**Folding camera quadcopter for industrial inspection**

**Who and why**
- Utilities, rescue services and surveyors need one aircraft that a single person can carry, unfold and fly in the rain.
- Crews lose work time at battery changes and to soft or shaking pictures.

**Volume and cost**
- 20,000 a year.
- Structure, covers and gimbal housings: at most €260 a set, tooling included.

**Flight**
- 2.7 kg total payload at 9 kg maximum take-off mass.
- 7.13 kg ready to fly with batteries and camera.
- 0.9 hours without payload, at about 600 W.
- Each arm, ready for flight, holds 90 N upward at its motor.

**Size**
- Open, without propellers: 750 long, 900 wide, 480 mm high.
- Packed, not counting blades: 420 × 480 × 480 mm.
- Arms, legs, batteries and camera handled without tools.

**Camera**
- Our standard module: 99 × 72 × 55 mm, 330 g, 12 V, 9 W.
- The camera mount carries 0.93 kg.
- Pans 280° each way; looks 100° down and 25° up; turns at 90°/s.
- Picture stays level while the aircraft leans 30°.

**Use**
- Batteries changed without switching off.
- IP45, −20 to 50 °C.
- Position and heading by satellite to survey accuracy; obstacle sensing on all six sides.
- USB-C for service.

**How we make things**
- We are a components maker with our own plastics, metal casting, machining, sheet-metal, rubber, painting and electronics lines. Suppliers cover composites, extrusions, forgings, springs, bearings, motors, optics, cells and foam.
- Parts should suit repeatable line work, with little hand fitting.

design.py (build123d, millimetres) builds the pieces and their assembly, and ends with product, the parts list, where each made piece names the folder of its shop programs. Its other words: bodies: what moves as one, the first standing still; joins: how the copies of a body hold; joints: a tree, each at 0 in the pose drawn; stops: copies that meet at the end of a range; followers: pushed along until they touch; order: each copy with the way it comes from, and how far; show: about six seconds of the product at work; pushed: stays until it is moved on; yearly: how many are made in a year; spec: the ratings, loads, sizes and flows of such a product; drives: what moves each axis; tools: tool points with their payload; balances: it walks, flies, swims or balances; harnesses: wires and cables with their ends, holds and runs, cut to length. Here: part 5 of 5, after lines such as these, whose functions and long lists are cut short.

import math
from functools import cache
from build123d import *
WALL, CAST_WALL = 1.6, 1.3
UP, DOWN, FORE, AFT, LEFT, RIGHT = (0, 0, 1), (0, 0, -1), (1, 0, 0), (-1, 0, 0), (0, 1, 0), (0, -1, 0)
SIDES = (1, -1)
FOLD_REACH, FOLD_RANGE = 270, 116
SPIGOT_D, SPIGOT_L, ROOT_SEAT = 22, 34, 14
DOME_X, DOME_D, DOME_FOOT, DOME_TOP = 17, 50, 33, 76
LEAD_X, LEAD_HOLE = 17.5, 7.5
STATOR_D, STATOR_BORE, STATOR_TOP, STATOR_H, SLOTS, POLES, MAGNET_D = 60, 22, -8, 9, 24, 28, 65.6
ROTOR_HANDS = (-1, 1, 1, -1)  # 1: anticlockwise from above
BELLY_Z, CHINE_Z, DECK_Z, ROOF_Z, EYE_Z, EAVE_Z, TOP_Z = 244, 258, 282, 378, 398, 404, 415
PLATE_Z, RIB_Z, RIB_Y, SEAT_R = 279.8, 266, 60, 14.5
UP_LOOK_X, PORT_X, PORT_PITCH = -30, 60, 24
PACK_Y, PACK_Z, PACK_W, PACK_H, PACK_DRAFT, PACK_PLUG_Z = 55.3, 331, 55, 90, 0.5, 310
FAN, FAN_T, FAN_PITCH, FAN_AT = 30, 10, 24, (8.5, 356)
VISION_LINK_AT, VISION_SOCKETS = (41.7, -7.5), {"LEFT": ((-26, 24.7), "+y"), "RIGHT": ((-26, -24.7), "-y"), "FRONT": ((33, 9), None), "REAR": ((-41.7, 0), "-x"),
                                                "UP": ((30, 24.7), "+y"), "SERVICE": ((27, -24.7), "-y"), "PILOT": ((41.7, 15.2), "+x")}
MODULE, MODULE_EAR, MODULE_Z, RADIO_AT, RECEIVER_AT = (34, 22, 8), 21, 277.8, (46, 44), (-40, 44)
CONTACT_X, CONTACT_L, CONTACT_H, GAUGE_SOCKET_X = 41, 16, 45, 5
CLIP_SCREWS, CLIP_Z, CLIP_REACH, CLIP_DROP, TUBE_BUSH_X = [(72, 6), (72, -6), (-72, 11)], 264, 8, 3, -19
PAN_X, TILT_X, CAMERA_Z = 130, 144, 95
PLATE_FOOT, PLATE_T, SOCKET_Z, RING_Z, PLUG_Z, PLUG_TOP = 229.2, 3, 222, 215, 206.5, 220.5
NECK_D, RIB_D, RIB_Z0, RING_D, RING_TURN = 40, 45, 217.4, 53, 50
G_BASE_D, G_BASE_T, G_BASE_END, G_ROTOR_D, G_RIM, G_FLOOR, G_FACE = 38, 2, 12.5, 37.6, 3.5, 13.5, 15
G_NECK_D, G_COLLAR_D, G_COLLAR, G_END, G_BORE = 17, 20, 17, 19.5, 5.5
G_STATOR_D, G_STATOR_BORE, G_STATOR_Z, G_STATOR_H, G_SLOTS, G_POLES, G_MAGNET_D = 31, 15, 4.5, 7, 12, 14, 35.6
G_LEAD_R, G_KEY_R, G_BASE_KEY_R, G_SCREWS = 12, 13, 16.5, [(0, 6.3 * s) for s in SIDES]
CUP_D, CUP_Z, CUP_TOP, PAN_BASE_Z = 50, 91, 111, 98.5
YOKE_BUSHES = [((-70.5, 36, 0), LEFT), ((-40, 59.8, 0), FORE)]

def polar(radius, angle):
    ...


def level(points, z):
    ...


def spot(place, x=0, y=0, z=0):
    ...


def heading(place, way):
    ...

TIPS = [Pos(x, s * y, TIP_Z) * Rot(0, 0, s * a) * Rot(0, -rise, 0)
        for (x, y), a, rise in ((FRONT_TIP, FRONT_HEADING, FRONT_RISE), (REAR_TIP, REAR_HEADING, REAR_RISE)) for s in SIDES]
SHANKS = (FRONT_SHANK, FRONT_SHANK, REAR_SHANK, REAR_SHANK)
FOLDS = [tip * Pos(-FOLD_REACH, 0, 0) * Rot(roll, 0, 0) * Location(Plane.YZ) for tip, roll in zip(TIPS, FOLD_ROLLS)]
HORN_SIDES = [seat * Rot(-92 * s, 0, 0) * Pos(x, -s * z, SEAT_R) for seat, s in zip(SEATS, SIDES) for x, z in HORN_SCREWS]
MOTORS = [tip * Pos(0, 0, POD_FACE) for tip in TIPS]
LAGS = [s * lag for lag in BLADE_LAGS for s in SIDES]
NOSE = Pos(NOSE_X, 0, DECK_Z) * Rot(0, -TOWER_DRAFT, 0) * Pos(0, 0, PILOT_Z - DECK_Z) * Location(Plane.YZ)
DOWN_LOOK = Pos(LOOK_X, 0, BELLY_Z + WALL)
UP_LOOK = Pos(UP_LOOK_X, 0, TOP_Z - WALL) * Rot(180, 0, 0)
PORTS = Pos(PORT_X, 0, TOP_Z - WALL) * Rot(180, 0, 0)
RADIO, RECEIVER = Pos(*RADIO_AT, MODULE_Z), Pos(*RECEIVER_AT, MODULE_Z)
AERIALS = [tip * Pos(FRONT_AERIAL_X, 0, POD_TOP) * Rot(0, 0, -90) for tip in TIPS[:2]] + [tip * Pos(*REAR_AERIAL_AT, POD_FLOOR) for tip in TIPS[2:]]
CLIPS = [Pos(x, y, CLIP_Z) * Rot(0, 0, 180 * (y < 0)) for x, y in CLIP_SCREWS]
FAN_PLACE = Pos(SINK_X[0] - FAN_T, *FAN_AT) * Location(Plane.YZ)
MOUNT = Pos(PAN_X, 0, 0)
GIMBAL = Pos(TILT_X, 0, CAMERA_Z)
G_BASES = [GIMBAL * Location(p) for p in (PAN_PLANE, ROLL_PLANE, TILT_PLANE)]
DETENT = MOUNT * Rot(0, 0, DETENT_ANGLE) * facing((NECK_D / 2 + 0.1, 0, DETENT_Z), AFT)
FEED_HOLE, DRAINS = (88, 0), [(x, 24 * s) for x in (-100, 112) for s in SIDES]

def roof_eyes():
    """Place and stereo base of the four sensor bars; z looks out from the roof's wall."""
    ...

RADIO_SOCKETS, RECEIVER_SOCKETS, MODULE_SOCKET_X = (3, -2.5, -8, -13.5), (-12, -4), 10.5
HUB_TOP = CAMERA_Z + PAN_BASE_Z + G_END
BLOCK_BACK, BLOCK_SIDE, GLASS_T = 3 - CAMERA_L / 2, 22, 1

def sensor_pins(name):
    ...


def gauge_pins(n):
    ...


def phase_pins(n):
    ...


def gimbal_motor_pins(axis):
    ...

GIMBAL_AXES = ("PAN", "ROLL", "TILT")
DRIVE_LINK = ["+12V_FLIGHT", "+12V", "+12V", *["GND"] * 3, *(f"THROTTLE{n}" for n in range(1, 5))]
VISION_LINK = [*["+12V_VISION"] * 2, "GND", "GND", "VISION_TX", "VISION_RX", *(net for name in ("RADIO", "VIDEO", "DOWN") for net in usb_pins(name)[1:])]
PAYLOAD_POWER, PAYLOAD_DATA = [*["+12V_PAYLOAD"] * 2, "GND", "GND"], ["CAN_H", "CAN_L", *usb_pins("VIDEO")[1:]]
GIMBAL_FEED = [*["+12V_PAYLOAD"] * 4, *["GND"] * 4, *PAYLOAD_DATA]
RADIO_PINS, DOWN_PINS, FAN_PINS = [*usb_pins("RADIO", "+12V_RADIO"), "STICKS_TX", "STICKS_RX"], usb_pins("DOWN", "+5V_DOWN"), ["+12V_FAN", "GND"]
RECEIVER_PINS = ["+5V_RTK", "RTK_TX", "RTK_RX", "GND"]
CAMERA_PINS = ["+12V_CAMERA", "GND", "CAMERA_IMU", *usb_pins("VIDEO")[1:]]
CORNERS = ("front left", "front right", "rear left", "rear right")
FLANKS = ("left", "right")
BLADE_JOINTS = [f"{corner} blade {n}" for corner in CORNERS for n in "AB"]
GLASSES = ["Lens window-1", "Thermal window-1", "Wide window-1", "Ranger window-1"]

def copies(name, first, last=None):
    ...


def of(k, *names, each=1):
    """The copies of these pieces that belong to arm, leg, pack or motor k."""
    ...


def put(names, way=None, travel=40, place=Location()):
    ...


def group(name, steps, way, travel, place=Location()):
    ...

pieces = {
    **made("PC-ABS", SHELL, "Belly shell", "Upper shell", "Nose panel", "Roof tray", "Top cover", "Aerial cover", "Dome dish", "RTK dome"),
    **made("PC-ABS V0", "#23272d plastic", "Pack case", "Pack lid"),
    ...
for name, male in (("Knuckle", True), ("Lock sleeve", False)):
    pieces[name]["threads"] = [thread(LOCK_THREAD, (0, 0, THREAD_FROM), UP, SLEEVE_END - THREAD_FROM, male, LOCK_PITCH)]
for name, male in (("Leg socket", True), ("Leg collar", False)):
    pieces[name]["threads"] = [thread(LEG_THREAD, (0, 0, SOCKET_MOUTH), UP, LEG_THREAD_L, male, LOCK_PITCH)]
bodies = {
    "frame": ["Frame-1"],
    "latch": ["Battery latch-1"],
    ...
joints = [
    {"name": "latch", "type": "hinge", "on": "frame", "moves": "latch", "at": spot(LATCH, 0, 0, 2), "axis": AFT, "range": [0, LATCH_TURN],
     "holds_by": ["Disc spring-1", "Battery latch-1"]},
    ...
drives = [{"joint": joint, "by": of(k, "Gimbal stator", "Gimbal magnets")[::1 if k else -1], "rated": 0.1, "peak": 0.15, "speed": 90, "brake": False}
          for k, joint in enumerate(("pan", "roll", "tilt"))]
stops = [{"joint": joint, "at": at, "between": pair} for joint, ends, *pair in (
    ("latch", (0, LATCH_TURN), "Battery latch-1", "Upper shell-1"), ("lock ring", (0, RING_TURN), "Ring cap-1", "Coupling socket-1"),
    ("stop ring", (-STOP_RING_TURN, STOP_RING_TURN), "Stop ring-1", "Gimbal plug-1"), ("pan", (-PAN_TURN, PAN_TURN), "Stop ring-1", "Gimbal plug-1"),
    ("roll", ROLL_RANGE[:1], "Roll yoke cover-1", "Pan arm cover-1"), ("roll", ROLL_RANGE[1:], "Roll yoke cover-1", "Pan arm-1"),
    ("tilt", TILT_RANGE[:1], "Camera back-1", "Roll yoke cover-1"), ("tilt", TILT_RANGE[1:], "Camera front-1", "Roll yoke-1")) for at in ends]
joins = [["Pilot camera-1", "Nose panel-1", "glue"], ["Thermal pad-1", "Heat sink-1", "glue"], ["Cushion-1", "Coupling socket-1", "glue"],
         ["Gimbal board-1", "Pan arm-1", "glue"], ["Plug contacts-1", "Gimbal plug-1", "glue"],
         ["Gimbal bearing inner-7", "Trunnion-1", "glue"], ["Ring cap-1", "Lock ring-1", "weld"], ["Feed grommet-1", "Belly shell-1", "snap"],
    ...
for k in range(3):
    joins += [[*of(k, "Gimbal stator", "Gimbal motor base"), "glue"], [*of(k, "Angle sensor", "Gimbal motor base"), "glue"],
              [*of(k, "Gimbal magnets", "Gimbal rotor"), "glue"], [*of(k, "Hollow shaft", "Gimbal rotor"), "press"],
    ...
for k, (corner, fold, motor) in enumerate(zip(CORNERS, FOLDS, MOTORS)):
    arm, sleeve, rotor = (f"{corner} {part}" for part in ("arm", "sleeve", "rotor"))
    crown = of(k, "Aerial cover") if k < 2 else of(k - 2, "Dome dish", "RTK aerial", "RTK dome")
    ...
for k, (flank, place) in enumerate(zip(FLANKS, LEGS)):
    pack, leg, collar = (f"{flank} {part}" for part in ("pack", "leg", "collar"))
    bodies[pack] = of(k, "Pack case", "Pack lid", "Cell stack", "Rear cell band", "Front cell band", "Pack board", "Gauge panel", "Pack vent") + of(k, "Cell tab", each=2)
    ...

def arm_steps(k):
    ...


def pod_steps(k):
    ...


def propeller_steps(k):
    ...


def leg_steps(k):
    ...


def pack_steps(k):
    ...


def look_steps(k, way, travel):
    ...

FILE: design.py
def gimbal_motor_steps(k):
    base = G_BASES[k]
    rotor = [put(of(k, "Gimbal rotor")), put(of(k, "Gimbal magnets", "Hollow shaft"), DOWN, 25, base), *[put(of(k + 2, "Key pin"), UP, 10, base)] * (k > 0)]
    return [put(of(k, "Gimbal motor base")), put(of(k, "Key pin"), DOWN, 10, base), put(of(2 * k, "Gimbal bearing inner", "Gimbal bearing outer"), DOWN, 20, base),
            put(of(k, "Gimbal spacer", "Gimbal liner", "Angle sensor"), UP, 20, base), put(of(2 * k + 1, "Gimbal bearing inner", "Gimbal bearing outer"), UP, 20, base),
            put(of(k, "Gimbal stator"), UP, 20, base), *group(f"gimbal rotor {k + 1}", rotor, UP, 25, base), put(of(k, "Shaft nut"), DOWN, 10, base)]


camera_steps = [put("Camera back-1"), put("Camera block-1", FORE, 60), put(copies("Screw M2.5x8", 10, 13), AFT, 15),
                *group("tilt motor", [*gimbal_motor_steps(2), put("Shaft seal-1", RIGHT, 10)], FORE, 70), put("Trunnion-1", FORE, 70),
                put(of(6, "Gimbal bearing inner", "Gimbal bearing outer"), RIGHT, 10),
                *group("camera front", [put("Camera front-1"), put(GLASSES, AFT, 70)], FORE, 70), put(copies("Screw M2x12", 8, 11), AFT, 50)]
yoke_steps = [put("Roll yoke-1"), *group("camera", camera_steps, UP, 60), *group("roll motor", gimbal_motor_steps(1), UP, 40),
              put(copies("Yoke bush", 1, 2), UP, 20), put("Roll yoke cover-1", UP, 50), put(copies("Screw M2x12", 4, 7), UP, 25)]
gimbal_steps = [put("Pan arm-1"), *group("yoke", yoke_steps, RIGHT, 90), *group("pan motor", gimbal_motor_steps(0), RIGHT, 40), put("Plug contacts-1", UP, 20),
                put("Gimbal board-1", RIGHT, 30), put("Pan arm cover-1", RIGHT, 40), put(copies("Screw M2x12", 1, 3), RIGHT, 25),
                put("Stop ring-1", UP, 20), put("Gimbal plug-1", UP, 20), put(copies("Screw M2x8", 1, 2), UP, 20)]
mount_steps = [*group("gimbal", gimbal_steps, None, 0), {**put("Lock ring-1", UP, 20), "turn": {"at": [PAN_X, 0, 0], "axis": UP, "angle": RING_TURN}},
               *group("socket", [put("Coupling socket-1"), put("Socket contacts-1", UP, 20), put("Cushion-1", DOWN, 15)], UP, 20), put("Ring cap-1", UP, 20),
               put(["Ball plunger body-1", "Ball plunger ball-1"], DOWN, 12, DETENT), put("Damper plate-1", UP, 40), put("Lanyard-1", UP, 15),
               put(copies("Screw M2.5x8", 14, 17), UP, 15), put(copies("Damper", 1, 4), UP, 15), put("Gimbal bracket-1", UP, 30)]
order = [
    put("Frame-1"), put(["Heat sink-1", "Contact block-1", "Contact block-2"], UP, 20), put(copies("Screw M3x6", 16, 18) + copies("Screw M3x8", 17, 20), DOWN, 50),
    put(["Thermal pad-1", *copies("Board spacer", 1, 5)], RIGHT, 20), put("Drive board-1", RIGHT, 20), put(copies("Screw M2.5x8", 1, 5), RIGHT, 20),
    put(["Fan frame-1", "Fan rotor-1"], AFT, 20), put(copies("Screw M2.5x14", 5, 6), AFT, 20),
    *group("flight controller", [put("Flight board-1"), put(copies("Soft mount", 1, 4), DOWN, 12)], UP, 20),
    put(copies("Mount sleeve", 1, 4), UP, 20), put(copies("Screw M2.5x14", 1, 4), UP, 20),
    put(["Radio module-1", "RTK receiver-1", "Leg socket-1", "Leg socket-2"], DOWN, 50),
    put(copies("Screw M2.5x8", 6, 9) + copies("Screw M3x12", 1, 8), DOWN, 40),
    put(copies("Cable clip", 1, 3), DOWN, 30), put(copies("Screw M3x6", 13, 15), DOWN, 30),
    *[step for k in range(4) for step in arm_steps(k)], *[step for k in range(4) for step in pod_steps(k)],
    *group("belly", [put("Belly shell-1"), *look_steps(0, UP, 45), put("Feed grommet-1", UP, 45), put(copies("Panel screw", 9, 10), UP, 40),
                     put("Hull seal-1", UP, 45)], DOWN, 50),
    put(copies("Screw M3x8", 21, 24), DOWN, 15), *[put(f"Screw M2.5x8-{n}", UP, 12, side) for n, side in enumerate(HORN_SIDES, 18)],
    *group("gimbal mount", mount_steps, DOWN, 50), put(copies("Screw M3x16", 9, 10), DOWN, 20), put(copies("Screw M3x12", 9, 10), FORE, 20),
    *group("tower", [put("Upper shell-1"), put(copies("Exhaust mesh", 1, 2), DOWN, 100), put(copies("Plug seal", 1, 2), AFT, 20)], UP, 100),
    put(copies("Screw M3x8", 25, 28), UP, 20), put("Screw M3x8-29", LEFT, 15), put("Screw M3x8-30", RIGHT, 15),
    *group("nose", [put("Nose panel-1"), put(["Pilot camera-1", "Intake mesh-1"], DOWN, 20, NOSE)], UP, 30, NOSE), put(copies("Panel screw", 1, 4), UP, 15, NOSE),
    put("Roof tray-1", UP, 20), put(copies("Shell screw", 1, 4), UP, 30),
    put(["Vision board-1", *copies("Side sensor bar", 1, 2), *copies("End sensor bar", 1, 2)], UP, 30), put(copies("Panel screw", 5, 8), UP, 30),
    put("Roof gasket-1", UP, 20),
    *group("top", [put("Top cover-1"), *look_steps(1, DOWN, 30), *group("ports", [put("Port unit-1"), put("Eye seal-5", UP, 10)], DOWN, 30),
                   put(copies("Panel screw", 11, 14), DOWN, 20), put(copies("Port cap", 1, 2), UP, 10)], UP, 30), put(copies("Shell screw", 5, 10), UP, 25),
    *leg_steps(0), *leg_steps(1), *[step for k in range(4) for step in propeller_steps(k)], *pack_steps(0), *pack_steps(1),
    put("Battery latch-1", AFT, 15), put("Disc spring-1", AFT, 15), put("Latch washer-1", AFT, 15), put("Shell screw-11", AFT, 15),
]


# Wiring
# Rails: 52.8 V from both packs, each through a two-way switch and a 30 A slow fuse: 17 A in hover, 60 A for seconds, and braking current
#   back into the cells; a suppressor clamps the bus. Three 12 V supplies on the drive board: 1 A for gate drivers and flight controller (5 W),
#   5 A for sensors, radio, lamps and fan (24 W), and 5 A for the gimbal (28 W), which has a 3 A fuse and contacts and wires for 4 A.
#   5 V 2 A from the flight and the vision board. Every 12 V and 5 V branch that leaves a board has a fuse; each lift drive limits its phases by its shunt.
# Each pack's gauge and the radio's stick commands have their own lines to the flight controller.
# Power button: one pole to each pack's wake contacts; the pack's own switch then feeds the aircraft.
# Lift motors and lamps: one bridge and one switch each on the drive board, by the arm harnesses, which also carry the aerials' cables.
# Fan: 12 V of the drive board. Radio, receiver, downward sensor and gimbal: flight board. Other sensors and the ports: vision board.
# Gimbal motors, their Hall sensors and the camera: gimbal board, through the hollow shafts. No brakes or stop button: a stick command stops the motors.
def socket(board, number, **more):
    return {"board": board, "ref": f"J{number}", "keyed": "label", **more}


def unit_end(on, by, place, at, out, row=LEFT, **more):
    return {"on": on, "by": by, "at": spot(place, *at), "out": heading(place, out), "row": heading(place, row), "keyed": "label", **more}


def under_rib(x, y, d, z=RIB_Z):
    return {"rib": {"by": "tape", "on": "Frame-1", "at": (x, y, z - d / 2), "along": FORE}}


def led(place, *points):
    return [spot(place, *point) for point in points]


def wires(nets, first, second, size="AWG28 silicone", amps=0.2, skip=0):
    """Pin for pin between two ends; skip: pins of the first end that come before."""
    colours = ("white", "green", "blue", "yellow")
    return [[net, f"{first}.{k + skip}", f"{second}.{k}", f"{size} {'red' if net.startswith(('+', 'VBAT')) else 'black' if net == 'GND' else colours[k % 4]}",
             0.01 if net.endswith(SIGNALS) or net.startswith("THROTTLE") else amps] for k, net in enumerate(nets, 1)]


def lead(name, after, nets, first, second, way, cover=None, holds=None, **kind):
    """A harness between two ends."""
    run = ["a", *way, "b"]
    return {"name": name, "after": after, "ends": {"a": first, "b": second}, "holds": holds or {},
            "runs": [{"via": run, "cover": cover} if cover else run], "wires": wires(nets, "a", "b", **kind)}


def paired(harness, mm2=0.05, d=1.4):
    """Its CAN, USB and Hall lines run as twisted pairs; the last two kinds have a screen, on the next pin."""
    single, cables = list(harness["wires"]), []
    for first in (wire for wire in harness["wires"] if wire[0].endswith(("_H", "_DM", "_SIN"))):
        k, screened = single.index(first), first[0] != "CAN_H"
        cores = [single.pop(k) for _ in range(2 + screened)]
        cables.append({"kind": f"1x2x{mm2} {'screened ' * screened}twisted pair robot cable", "d": d, "from": first[1].split(".")[0], "to": first[2].split(".")[0],
                       "cores": [[net, a.split(".")[1], b.split(".")[1], colour, 0.02] for (net, a, b, *_), colour in zip(cores, ("white", "green", "screen"))]})
    return {**harness, "wires": single, "cables": cables}


SIGNALS = ("_DM", "_DP", "_TX", "_RX", "_H", "_L", "_SIN", "_COS", "_IMU", "_SCL", "_SDA", "_SEATED")
FINE, FINE_PAIR = "AWG32 silicone", (0.03, 1.0)
FOLD_SLACK = 25
# under the frame, for each arm: free length and way from the grommet to the fork, and on to phases, lamp switch, radio and receiver
ARM_WAYS = [
    ([56, (92, 24, 259)], [84, (37, 4, 262), (19, -13, 271)], [78, (44, 4, 265), (30, -13, 275)], [36, (54, 17, 266)]),
    ([56, (92, -24, 259)], [108, (10, -19, 257), (-13, -16, 266)], [102, (15, -22, 261), (-3, -15, 272)], [70, (48, -8, 257), (43, 14, 270)]),
    ([54, (-92, 29, 262)], [66, (-55, 12, 261), (-48, -9, 268)], [80, (-50, 15, 259), (-36, -8, 268)], [122, (-30, 20, 263), (25, 17, 266)], [34, (-56, 21, 266)]),
    ([24], [42, (-83, -19, 268)], [63, (-80, -14, 263), (-66, -13, 274)], [108, (-70, -2, 259), (-30, 8, 264), "rib", 54, (24, 14, 270)],
     [93, (-76, -3, 270), (-50, 10, 275)])]


def arm_harness(k):
    tip, (trunk, phases, lamp, radio, *receiver) = TIPS[k], ARM_WAYS[k]
    feed = ((0, -1.2, 14), (0, -0.45, -0.9)) if k < 2 else ((-2.5, -1.2, 17), (-0.9, -0.45, 0))
    coil = [(19, 9, 12), (19, 8, -6), (9, 3, -3), (-2, 2, 3)]
    ends = {"drive": socket("Drive board-1", 2 * k + 5, fitted_in_place=True), "switch": socket("Drive board-1", 2 * k + 6, fitted_in_place=True),
            "motor": unit_end(f"Lift stator-{k + 1}", "lead", MOTORS[k], (LEAD_X, 0, STATOR_TOP + 2), UP,
                              pins={f"{n + 1}": spot(MOTORS[k] * Pos(LEAD_X, 0), *polar(1.4, 120 * n), STATOR_TOP + 2) for n in range(3)}),
            "lamp": socket(f"Lamp board-{k + 1}", 1), "aerial": unit_end(f"Aerial-{k + 1}", "solder", AERIALS[k], *feed, row=UP if receiver else FORE),
            "radio": unit_end("Radio module-1", "U.FL", RADIO, (RADIO_SOCKETS[k], -MODULE[1] / 2, -5), RIGHT, FORE, exit=RIGHT)}
    holds = {"tip": {"by": f"Tube bush-{k + 1}", "at": spot(tip, TUBE_BUSH_X), "along": heading(tip, FORE)},
             "grommet": {"by": f"Arm grommet-{k + 1}", "at": spot(FOLDS[k], 0, 0, 1 - SHANKS[k] - SPIGOT_L), "along": heading(tip, FORE)},
             **({"fork": {"by": f"Cable clip-{k + 1}", "at": spot(CLIPS[k], 0, CLIP_REACH, -CLIP_DROP), "along": FORE}} if k < 3 else
                {"fork": {"at": (-95, -33, 262), "along": heading(tip, AFT)}, **under_rib(-8, 12, 1.2)})}
    runs = [["motor", 57, *led(tip, (12, 0, -8), (-2, 0, -2)), "tip"], ["lamp", 44, *led(tip, (0, -3, 2)), "tip"],
            ["aerial", *([27] if receiver else [92, *led(tip, (16, 0, 26), *coil)]), "tip"],
            {"via": ["tip", FOLD_REACH + TUBE_BUSH_X + SHANKS[k] + SPIGOT_L - 7 + FOLD_SLACK, *led(FOLDS[k], (-2.5, 0, 0)), "grommet"], "cover": "braid"},
            {"via": ["grommet", *trunk, "fork"], "cover": "braid"}, ["fork", *phases, "drive"], ["fork", *lamp, "switch"], ["fork", *radio, "radio"]]
    cables = [{"kind": "coax", "d": 1.13, "from": "radio", "to": "aerial"}]
    if receiver:
        ends |= {"helix": unit_end(f"RTK aerial-{k - 1}", "solder", tip, (DOME_X - 2, 0, DOME_FOOT), DOWN),
                 "receiver": unit_end("RTK receiver-1", "U.FL", RECEIVER, (RECEIVER_SOCKETS[k - 2], -MODULE[1] / 2, -5), RIGHT, FORE, exit=RIGHT)}
        runs += [["helix", 84, *led(tip, (15, 1, 24), *coil), "tip"], ["fork", *receiver[0], "receiver"]]
        cables.append({"kind": "coax", "d": 1.13, "from": "receiver", "to": "helix"})
    return {"name": f"{CORNERS[k].capitalize()} arm", "after": f"Screw M3x6-{k + 9}", "ends": ends, "holds": holds, "runs": runs, "cables": cables,
            "wires": wires(phase_pins(k + 1), "drive", "motor", "AWG18 silicone", 8) + wires([f"+12V_ARM{k + 1}>+12V_ARM", f"LAMP{k + 1}>LAMP"], "switch", "lamp", amps=0.06)}


def sensor_lead(name, after, end, way):
    number = list(VISION_SOCKETS).index(name) + 2
    return lead(f"{name.capitalize()} lead", after, sensor_pins(name), socket("Vision board-1", number), end, way, "twisted")


def bar_end(k):
    return unit_end(of(0, "Side sensor bar", "End sensor bar", each=2)[k], "JST GH 4", roof_eyes()[k][0], (0, 0, -14), DOWN, FORE)


def module_end(on, place, ways=4):
    return unit_end(on, f"JST GH {ways}", place, (MODULE_SOCKET_X, -MODULE[1] / 2, -5), RIGHT, FORE)


def panel_end(on, place, ways=4):
    return unit_end(on, f"JST GH {ways}", place, (8, 0, 4.2), FORE)


def stator_wires(nets, first, second):
    """Three phases, then the Hall sensors."""
    return wires(nets, first, second, "AWG30 silicone", 0.85)[:3] + wires(nets, first, second, FINE, 0.02)[3:]


def stator_lead(name, k, nets, way):
    return {**lead(name, "Gimbal board-1", nets, socket("Gimbal board-1", k + 2, fitted_in_place=True), stator_end(k), way), "wires": stator_wires(nets, "a", "b")}


def stator_end(k):
    return unit_end(f"Gimbal stator-{k + 1}", "lead", G_BASES[k], (G_LEAD_R, 0, G_STATOR_Z - 1.3), DOWN, pitch=0.4)


PAN_COIL = [(-29, -6), *[polar(13.5 - 0.55 * k, 225 + 45 * k) for k in range(15)]]  # a loose spiral round the pan axis
pan_pins, roll_pins, tilt_pins = map(gimbal_motor_pins, GIMBAL_AXES)
harnesses = [
    *map(arm_harness, range(4)),
    *[lead(f"{FLANKS[k].capitalize()} pack lead", "Drive board-1", ["GND", "VBAT"], socket("Drive board-1", k + 1),
           unit_end(f"Contact block-{k + 1}", "lead", Pos(CONTACT_X, s * PACK_Y, PACK_PLUG_Z), (CONTACT_L, 0, 8), FORE, UP, pitch=5),
           way, size="AWG12 silicone", amps=20)
      for k, (s, way) in enumerate(zip(SIDES, ([115, (90, 0, 358), (84, 36, 332)], [85, (90, -28, 340), (80, -52, 322)])))],
    *[lead(f"{FLANKS[k].capitalize()} wake lead", "Flight board-1", ["WAKE", "GND"],
           unit_end(f"Contact block-{k + 1}", "JST GH 2", Pos(CONTACT_X, s * PACK_Y, DECK_Z), (CONTACT_L - 4, 0, CONTACT_H), UP),
           unit_end("Port unit-1", "JST GH 2", PORTS, (8, -s * PORT_PITCH, 4.2), FORE),
           [112, (60, 48 * s, 352), (86, 20 * s, 368), (91, 18 * s, 382), "tray", 92, (88, 54 * s, 388), (78, 52 * s, 398), (90, 34 * s, 406)], "twisted",
           {"tray": {"by": "tape", "on": "Roof tray-1", "at": (91, 38 * s, ROOF_Z + WALL + 1), "along": (0, s, 0), "after": "Vision board-1"}}, amps=0.01)
      for k, s in enumerate(SIDES)],
    *[lead(f"{FLANKS[k].capitalize()} gauge lead", "Flight board-1", gauge_pins(k + 1), socket("Flight board-1", k + 7),
           unit_end(f"Contact block-{k + 1}", "JST GH 3", Pos(CONTACT_X, s * PACK_Y, DECK_Z), (GAUGE_SOCKET_X, 0, CONTACT_H), UP),
           [78, (66, 26 * s, 312), (54, 38 * s, 334), (47, 49 * s, 340)], "twisted") for k, s in enumerate(SIDES)],
    lead("Fan lead", "Fan frame-1", FAN_PINS, socket("Drive board-1", 4),
         unit_end("Fan frame-1", "lead", FAN_PLACE, (-FAN / 2, 6, 2), AFT, UP, pitch=1), [30, (-113, -15, 354)], amps=0.1),
    lead("Drive link", "Flight board-1", DRIVE_LINK, socket("Drive board-1", 3), socket("Flight board-1", 1), [55, (82, -22, 322)], size="AWG26 silicone", amps=0.9),
    paired(lead("Vision link", "Flight board-1", VISION_LINK, socket("Flight board-1", 2), socket("Vision board-1", 1, after="Vision board-1"),
                [150, (100, 18, 325), (103, -6, 365), (90, -10, 387)], "braid", amps=0.5)),
    lead("Radio lead", "Radio module-1", RADIO_PINS, socket("Flight board-1", 4), module_end("Radio module-1", RADIO, 6),
         [60, (80, 13, 269), (64, 12, 268), (57, 18, 272)], "twisted", amps=0.35),
    lead("Receiver lead", "RTK receiver-1", RECEIVER_PINS, socket("Flight board-1", 5), module_end("RTK receiver-1", RECEIVER),
         [112, (90, 14, 268), (62, 13, 268), (30, 8, 266), "rib", 58, (-10, 7, 264), (-24, 12, 267)], "twisted", under_rib(8, 6, 2.3)),
    lead("Down lead", "Screw M3x6-12", DOWN_PINS, socket("Flight board-1", 6), panel_end("Vertical sensor unit-1", DOWN_LOOK),
         [95, (79, -13, 269), (62, -12, 268), (30, -3, 266), "rib", 95, (-12, -3, 260), (-2, 14, 250), (-20, 8, 250)], "twisted", under_rib(8, -2, 2.3), amps=0.6),
    paired({"name": "Gimbal feed", "after": "Screw M3x6-12",
            "ends": {"power": socket("Drive board-1", 13), "data": socket("Flight board-1", 3),
                     "socket": unit_end("Socket contacts-1", "solder", MOUNT, (-9, 0, 235), AFT, pitch=1)},
            "holds": {"grommet": {"by": "Feed grommet-1", "at": (*FEED_HOLE, BELLY_Z + WALL / 2), "along": UP, "after": "@belly"},
                      **under_rib(CLIP_SCREWS[0][0], 0, 2.8, RIB_Z + 5)},
            "runs": [["power", 92, (47, 8, 324), (49, 3, 295), (54, 0, 276), "rib"], ["rib", 36, (85, 0, 264), "grommet"], ["data", 47, (94, -5, 264), "grommet"],
                     {"via": ["grommet", 76, (82, 6, 234), (90, 17, 233), (104, 6, 235), "socket"], "cover": "sleeve"}],
            "wires": [*[[net, f"power.{k + 1}", f"socket.{k // 2 + 1}", f"AWG26 silicone {('red', 'black')[k // 2]}", 1.2] for k, net in enumerate(PAYLOAD_POWER)],
                      *wires(PAYLOAD_DATA, "socket", "data", skip=2)]}),
    sensor_lead("LEFT", "Vision board-1", bar_end(0), [32]), sensor_lead("RIGHT", "Vision board-1", bar_end(1), [32]),
    sensor_lead("FRONT", "Vision board-1", bar_end(2), [82, (52, 8, 401), (80, 3, 400)]), sensor_lead("REAR", "Vision board-1", bar_end(3), [72]),
    sensor_lead("UP", "Vision board-1", panel_end("Vertical sensor unit-2", UP_LOOK), [120, (46, 44, 394), (50, 30, 400), (20, 8, 404)]),
    sensor_lead("SERVICE", "Vision board-1", panel_end("Port unit-1", PORTS, 8), [110, (56, -46, 392), (86, -28, 402), (88, -6, 408)]),
    sensor_lead("PILOT", "Vision board-1", unit_end("Pilot camera-1", "lead", NOSE, (0, 0, -14), DOWN, FORE, pitch=1),
                [105, (107, 8, 358), (100, 15, 378), (85, 15, 389)]),
    paired(lead("Pan feed", "Gimbal board-1", GIMBAL_FEED, socket("Gimbal board-1", 1, fitted_in_place=True),
                unit_end("Plug contacts-1", "mould", MOUNT, (0, 0, HUB_TOP), DOWN, pitch=0.2),
                [160, *led(MOUNT * Pos(0, 0, CAMERA_Z + PAN_BASE_Z), *level(PAN_COIL, -4), (0, 0, 1.5), (0, 0, G_FLOOR))], size="AWG30 silicone", amps=0.6), *FINE_PAIR),
    stator_lead("Pan motor lead", 0, pan_pins, [35, *led(GIMBAL, (-42, 5, 94), (-31, 2, 94.4))]),
    stator_lead("Roll motor lead", 1, roll_pins, [60, *led(GIMBAL, (-90, 5, 46), (-97, 4, 28), (-98, 2, 17))]),
    paired({
     "name": "Tilt and camera", "after": "Trunnion-1",
     "ends": {"board": socket("Gimbal board-1", 4, fitted_in_place=True, after="Gimbal board-1"), "motor": stator_end(2),
              "camera": unit_end("Camera block-1", "JST SH 6", GIMBAL, (0, BLOCK_SIDE, 0), LEFT, FORE, fitted_in_place=True)},
     "holds": {name: {"by": bush, "at": spot(GIMBAL, *at), "along": way, "after": bush}
               for name, bush, (at, way) in zip(("back", "side"), copies("Yoke bush", 1, 2), YOKE_BUSHES)}
              | {"seal": {"by": "Shaft seal-1", "at": spot(G_BASES[2], 0, 0, G_END + 1.5), "along": RIGHT}},
     "runs": [["board", 126, *led(GIMBAL, (-92, -2, 50), (-97, -4, 26), (-98.5, -2, 5), (-93, 0, 0), (-76, 0, 0), (-70, 6, 0), (-74.9, 20, 0)), "back"],
              ["back", 44, *led(GIMBAL, (-62, 55, 0)), "side"], ["side", 34, *led(GIMBAL, (-17, 63.5, 0)), "motor"],
              ["side", 64, *led(GIMBAL, (-14, 63.5, -4), (-4, 63.5, -1), (0, 58, 0)), "seal"], ["seal", 12, "camera"]],
     "wires": stator_wires(tilt_pins, "board", "motor") + wires(CAMERA_PINS, "board", "camera", "AWG30 silicone", 0.75, len(tilt_pins))}, *FINE_PAIR),
]


def spin(turns):
    return {f"{corner} rotor": 360 * turns * hand for corner, hand in zip(CORNERS, ROTOR_HANDS)}


product = {
    "name": "Industrial quadcopter with camera gimbal",
    "yearly": 20000,
    "pieces": pieces, "bodies": bodies, "joins": joins, "joints": joints, "stops": stops, "drives": drives, "order": order, "harnesses": harnesses,
    "followers": [{"joint": "detent", "between": ["Ball plunger ball-1", "Coupling socket-1"], "toward": -1},
                  {"joint": "stop ring", "between": ["Stop ring-1", "Pan arm-1"], "pushed": True}],
    "tools": [{"on": "Coupling socket-1", "at": [PAN_X, 0, SOCKET_Z], "payload_kg": 0.93}],  # this mount's share of the aircraft's 2.7 kg
    "balances": True,
    "show": [{"move": {**spin(1), **{joint: -lag for joint, lag in zip(BLADE_JOINTS, LAGS)}}, "seconds": 1},
             {"move": {**spin(5), "tilt": -90}, "seconds": 1.3, "steady": True},
             {"move": {**spin(9), "pan": 170, "tilt": -40, "roll": 25}, "seconds": 1.3, "steady": True},
             {"move": {**spin(15), "pan": -170, "tilt": 15, "roll": -25}, "seconds": 2, "steady": True},
             {"move": {**spin(19), "pan": 0, "tilt": 0, "roll": 0}, "seconds": 1.3, "steady": True}],
    # power and time are without payload; seams close on foam or sealant, the cooling air passes water-repellent meshes, and the belly has drains
    "spec": {"grams": 7130, "volts": 52.8, "watts": 600, "ip": 45, "run_hours": 0.9,
             "loads": [{"on": f"Motor base-{k + 1}", "newtons": 90, "way": UP, "at": spot(MOTORS[k])} for k in (0, 2)]},
}
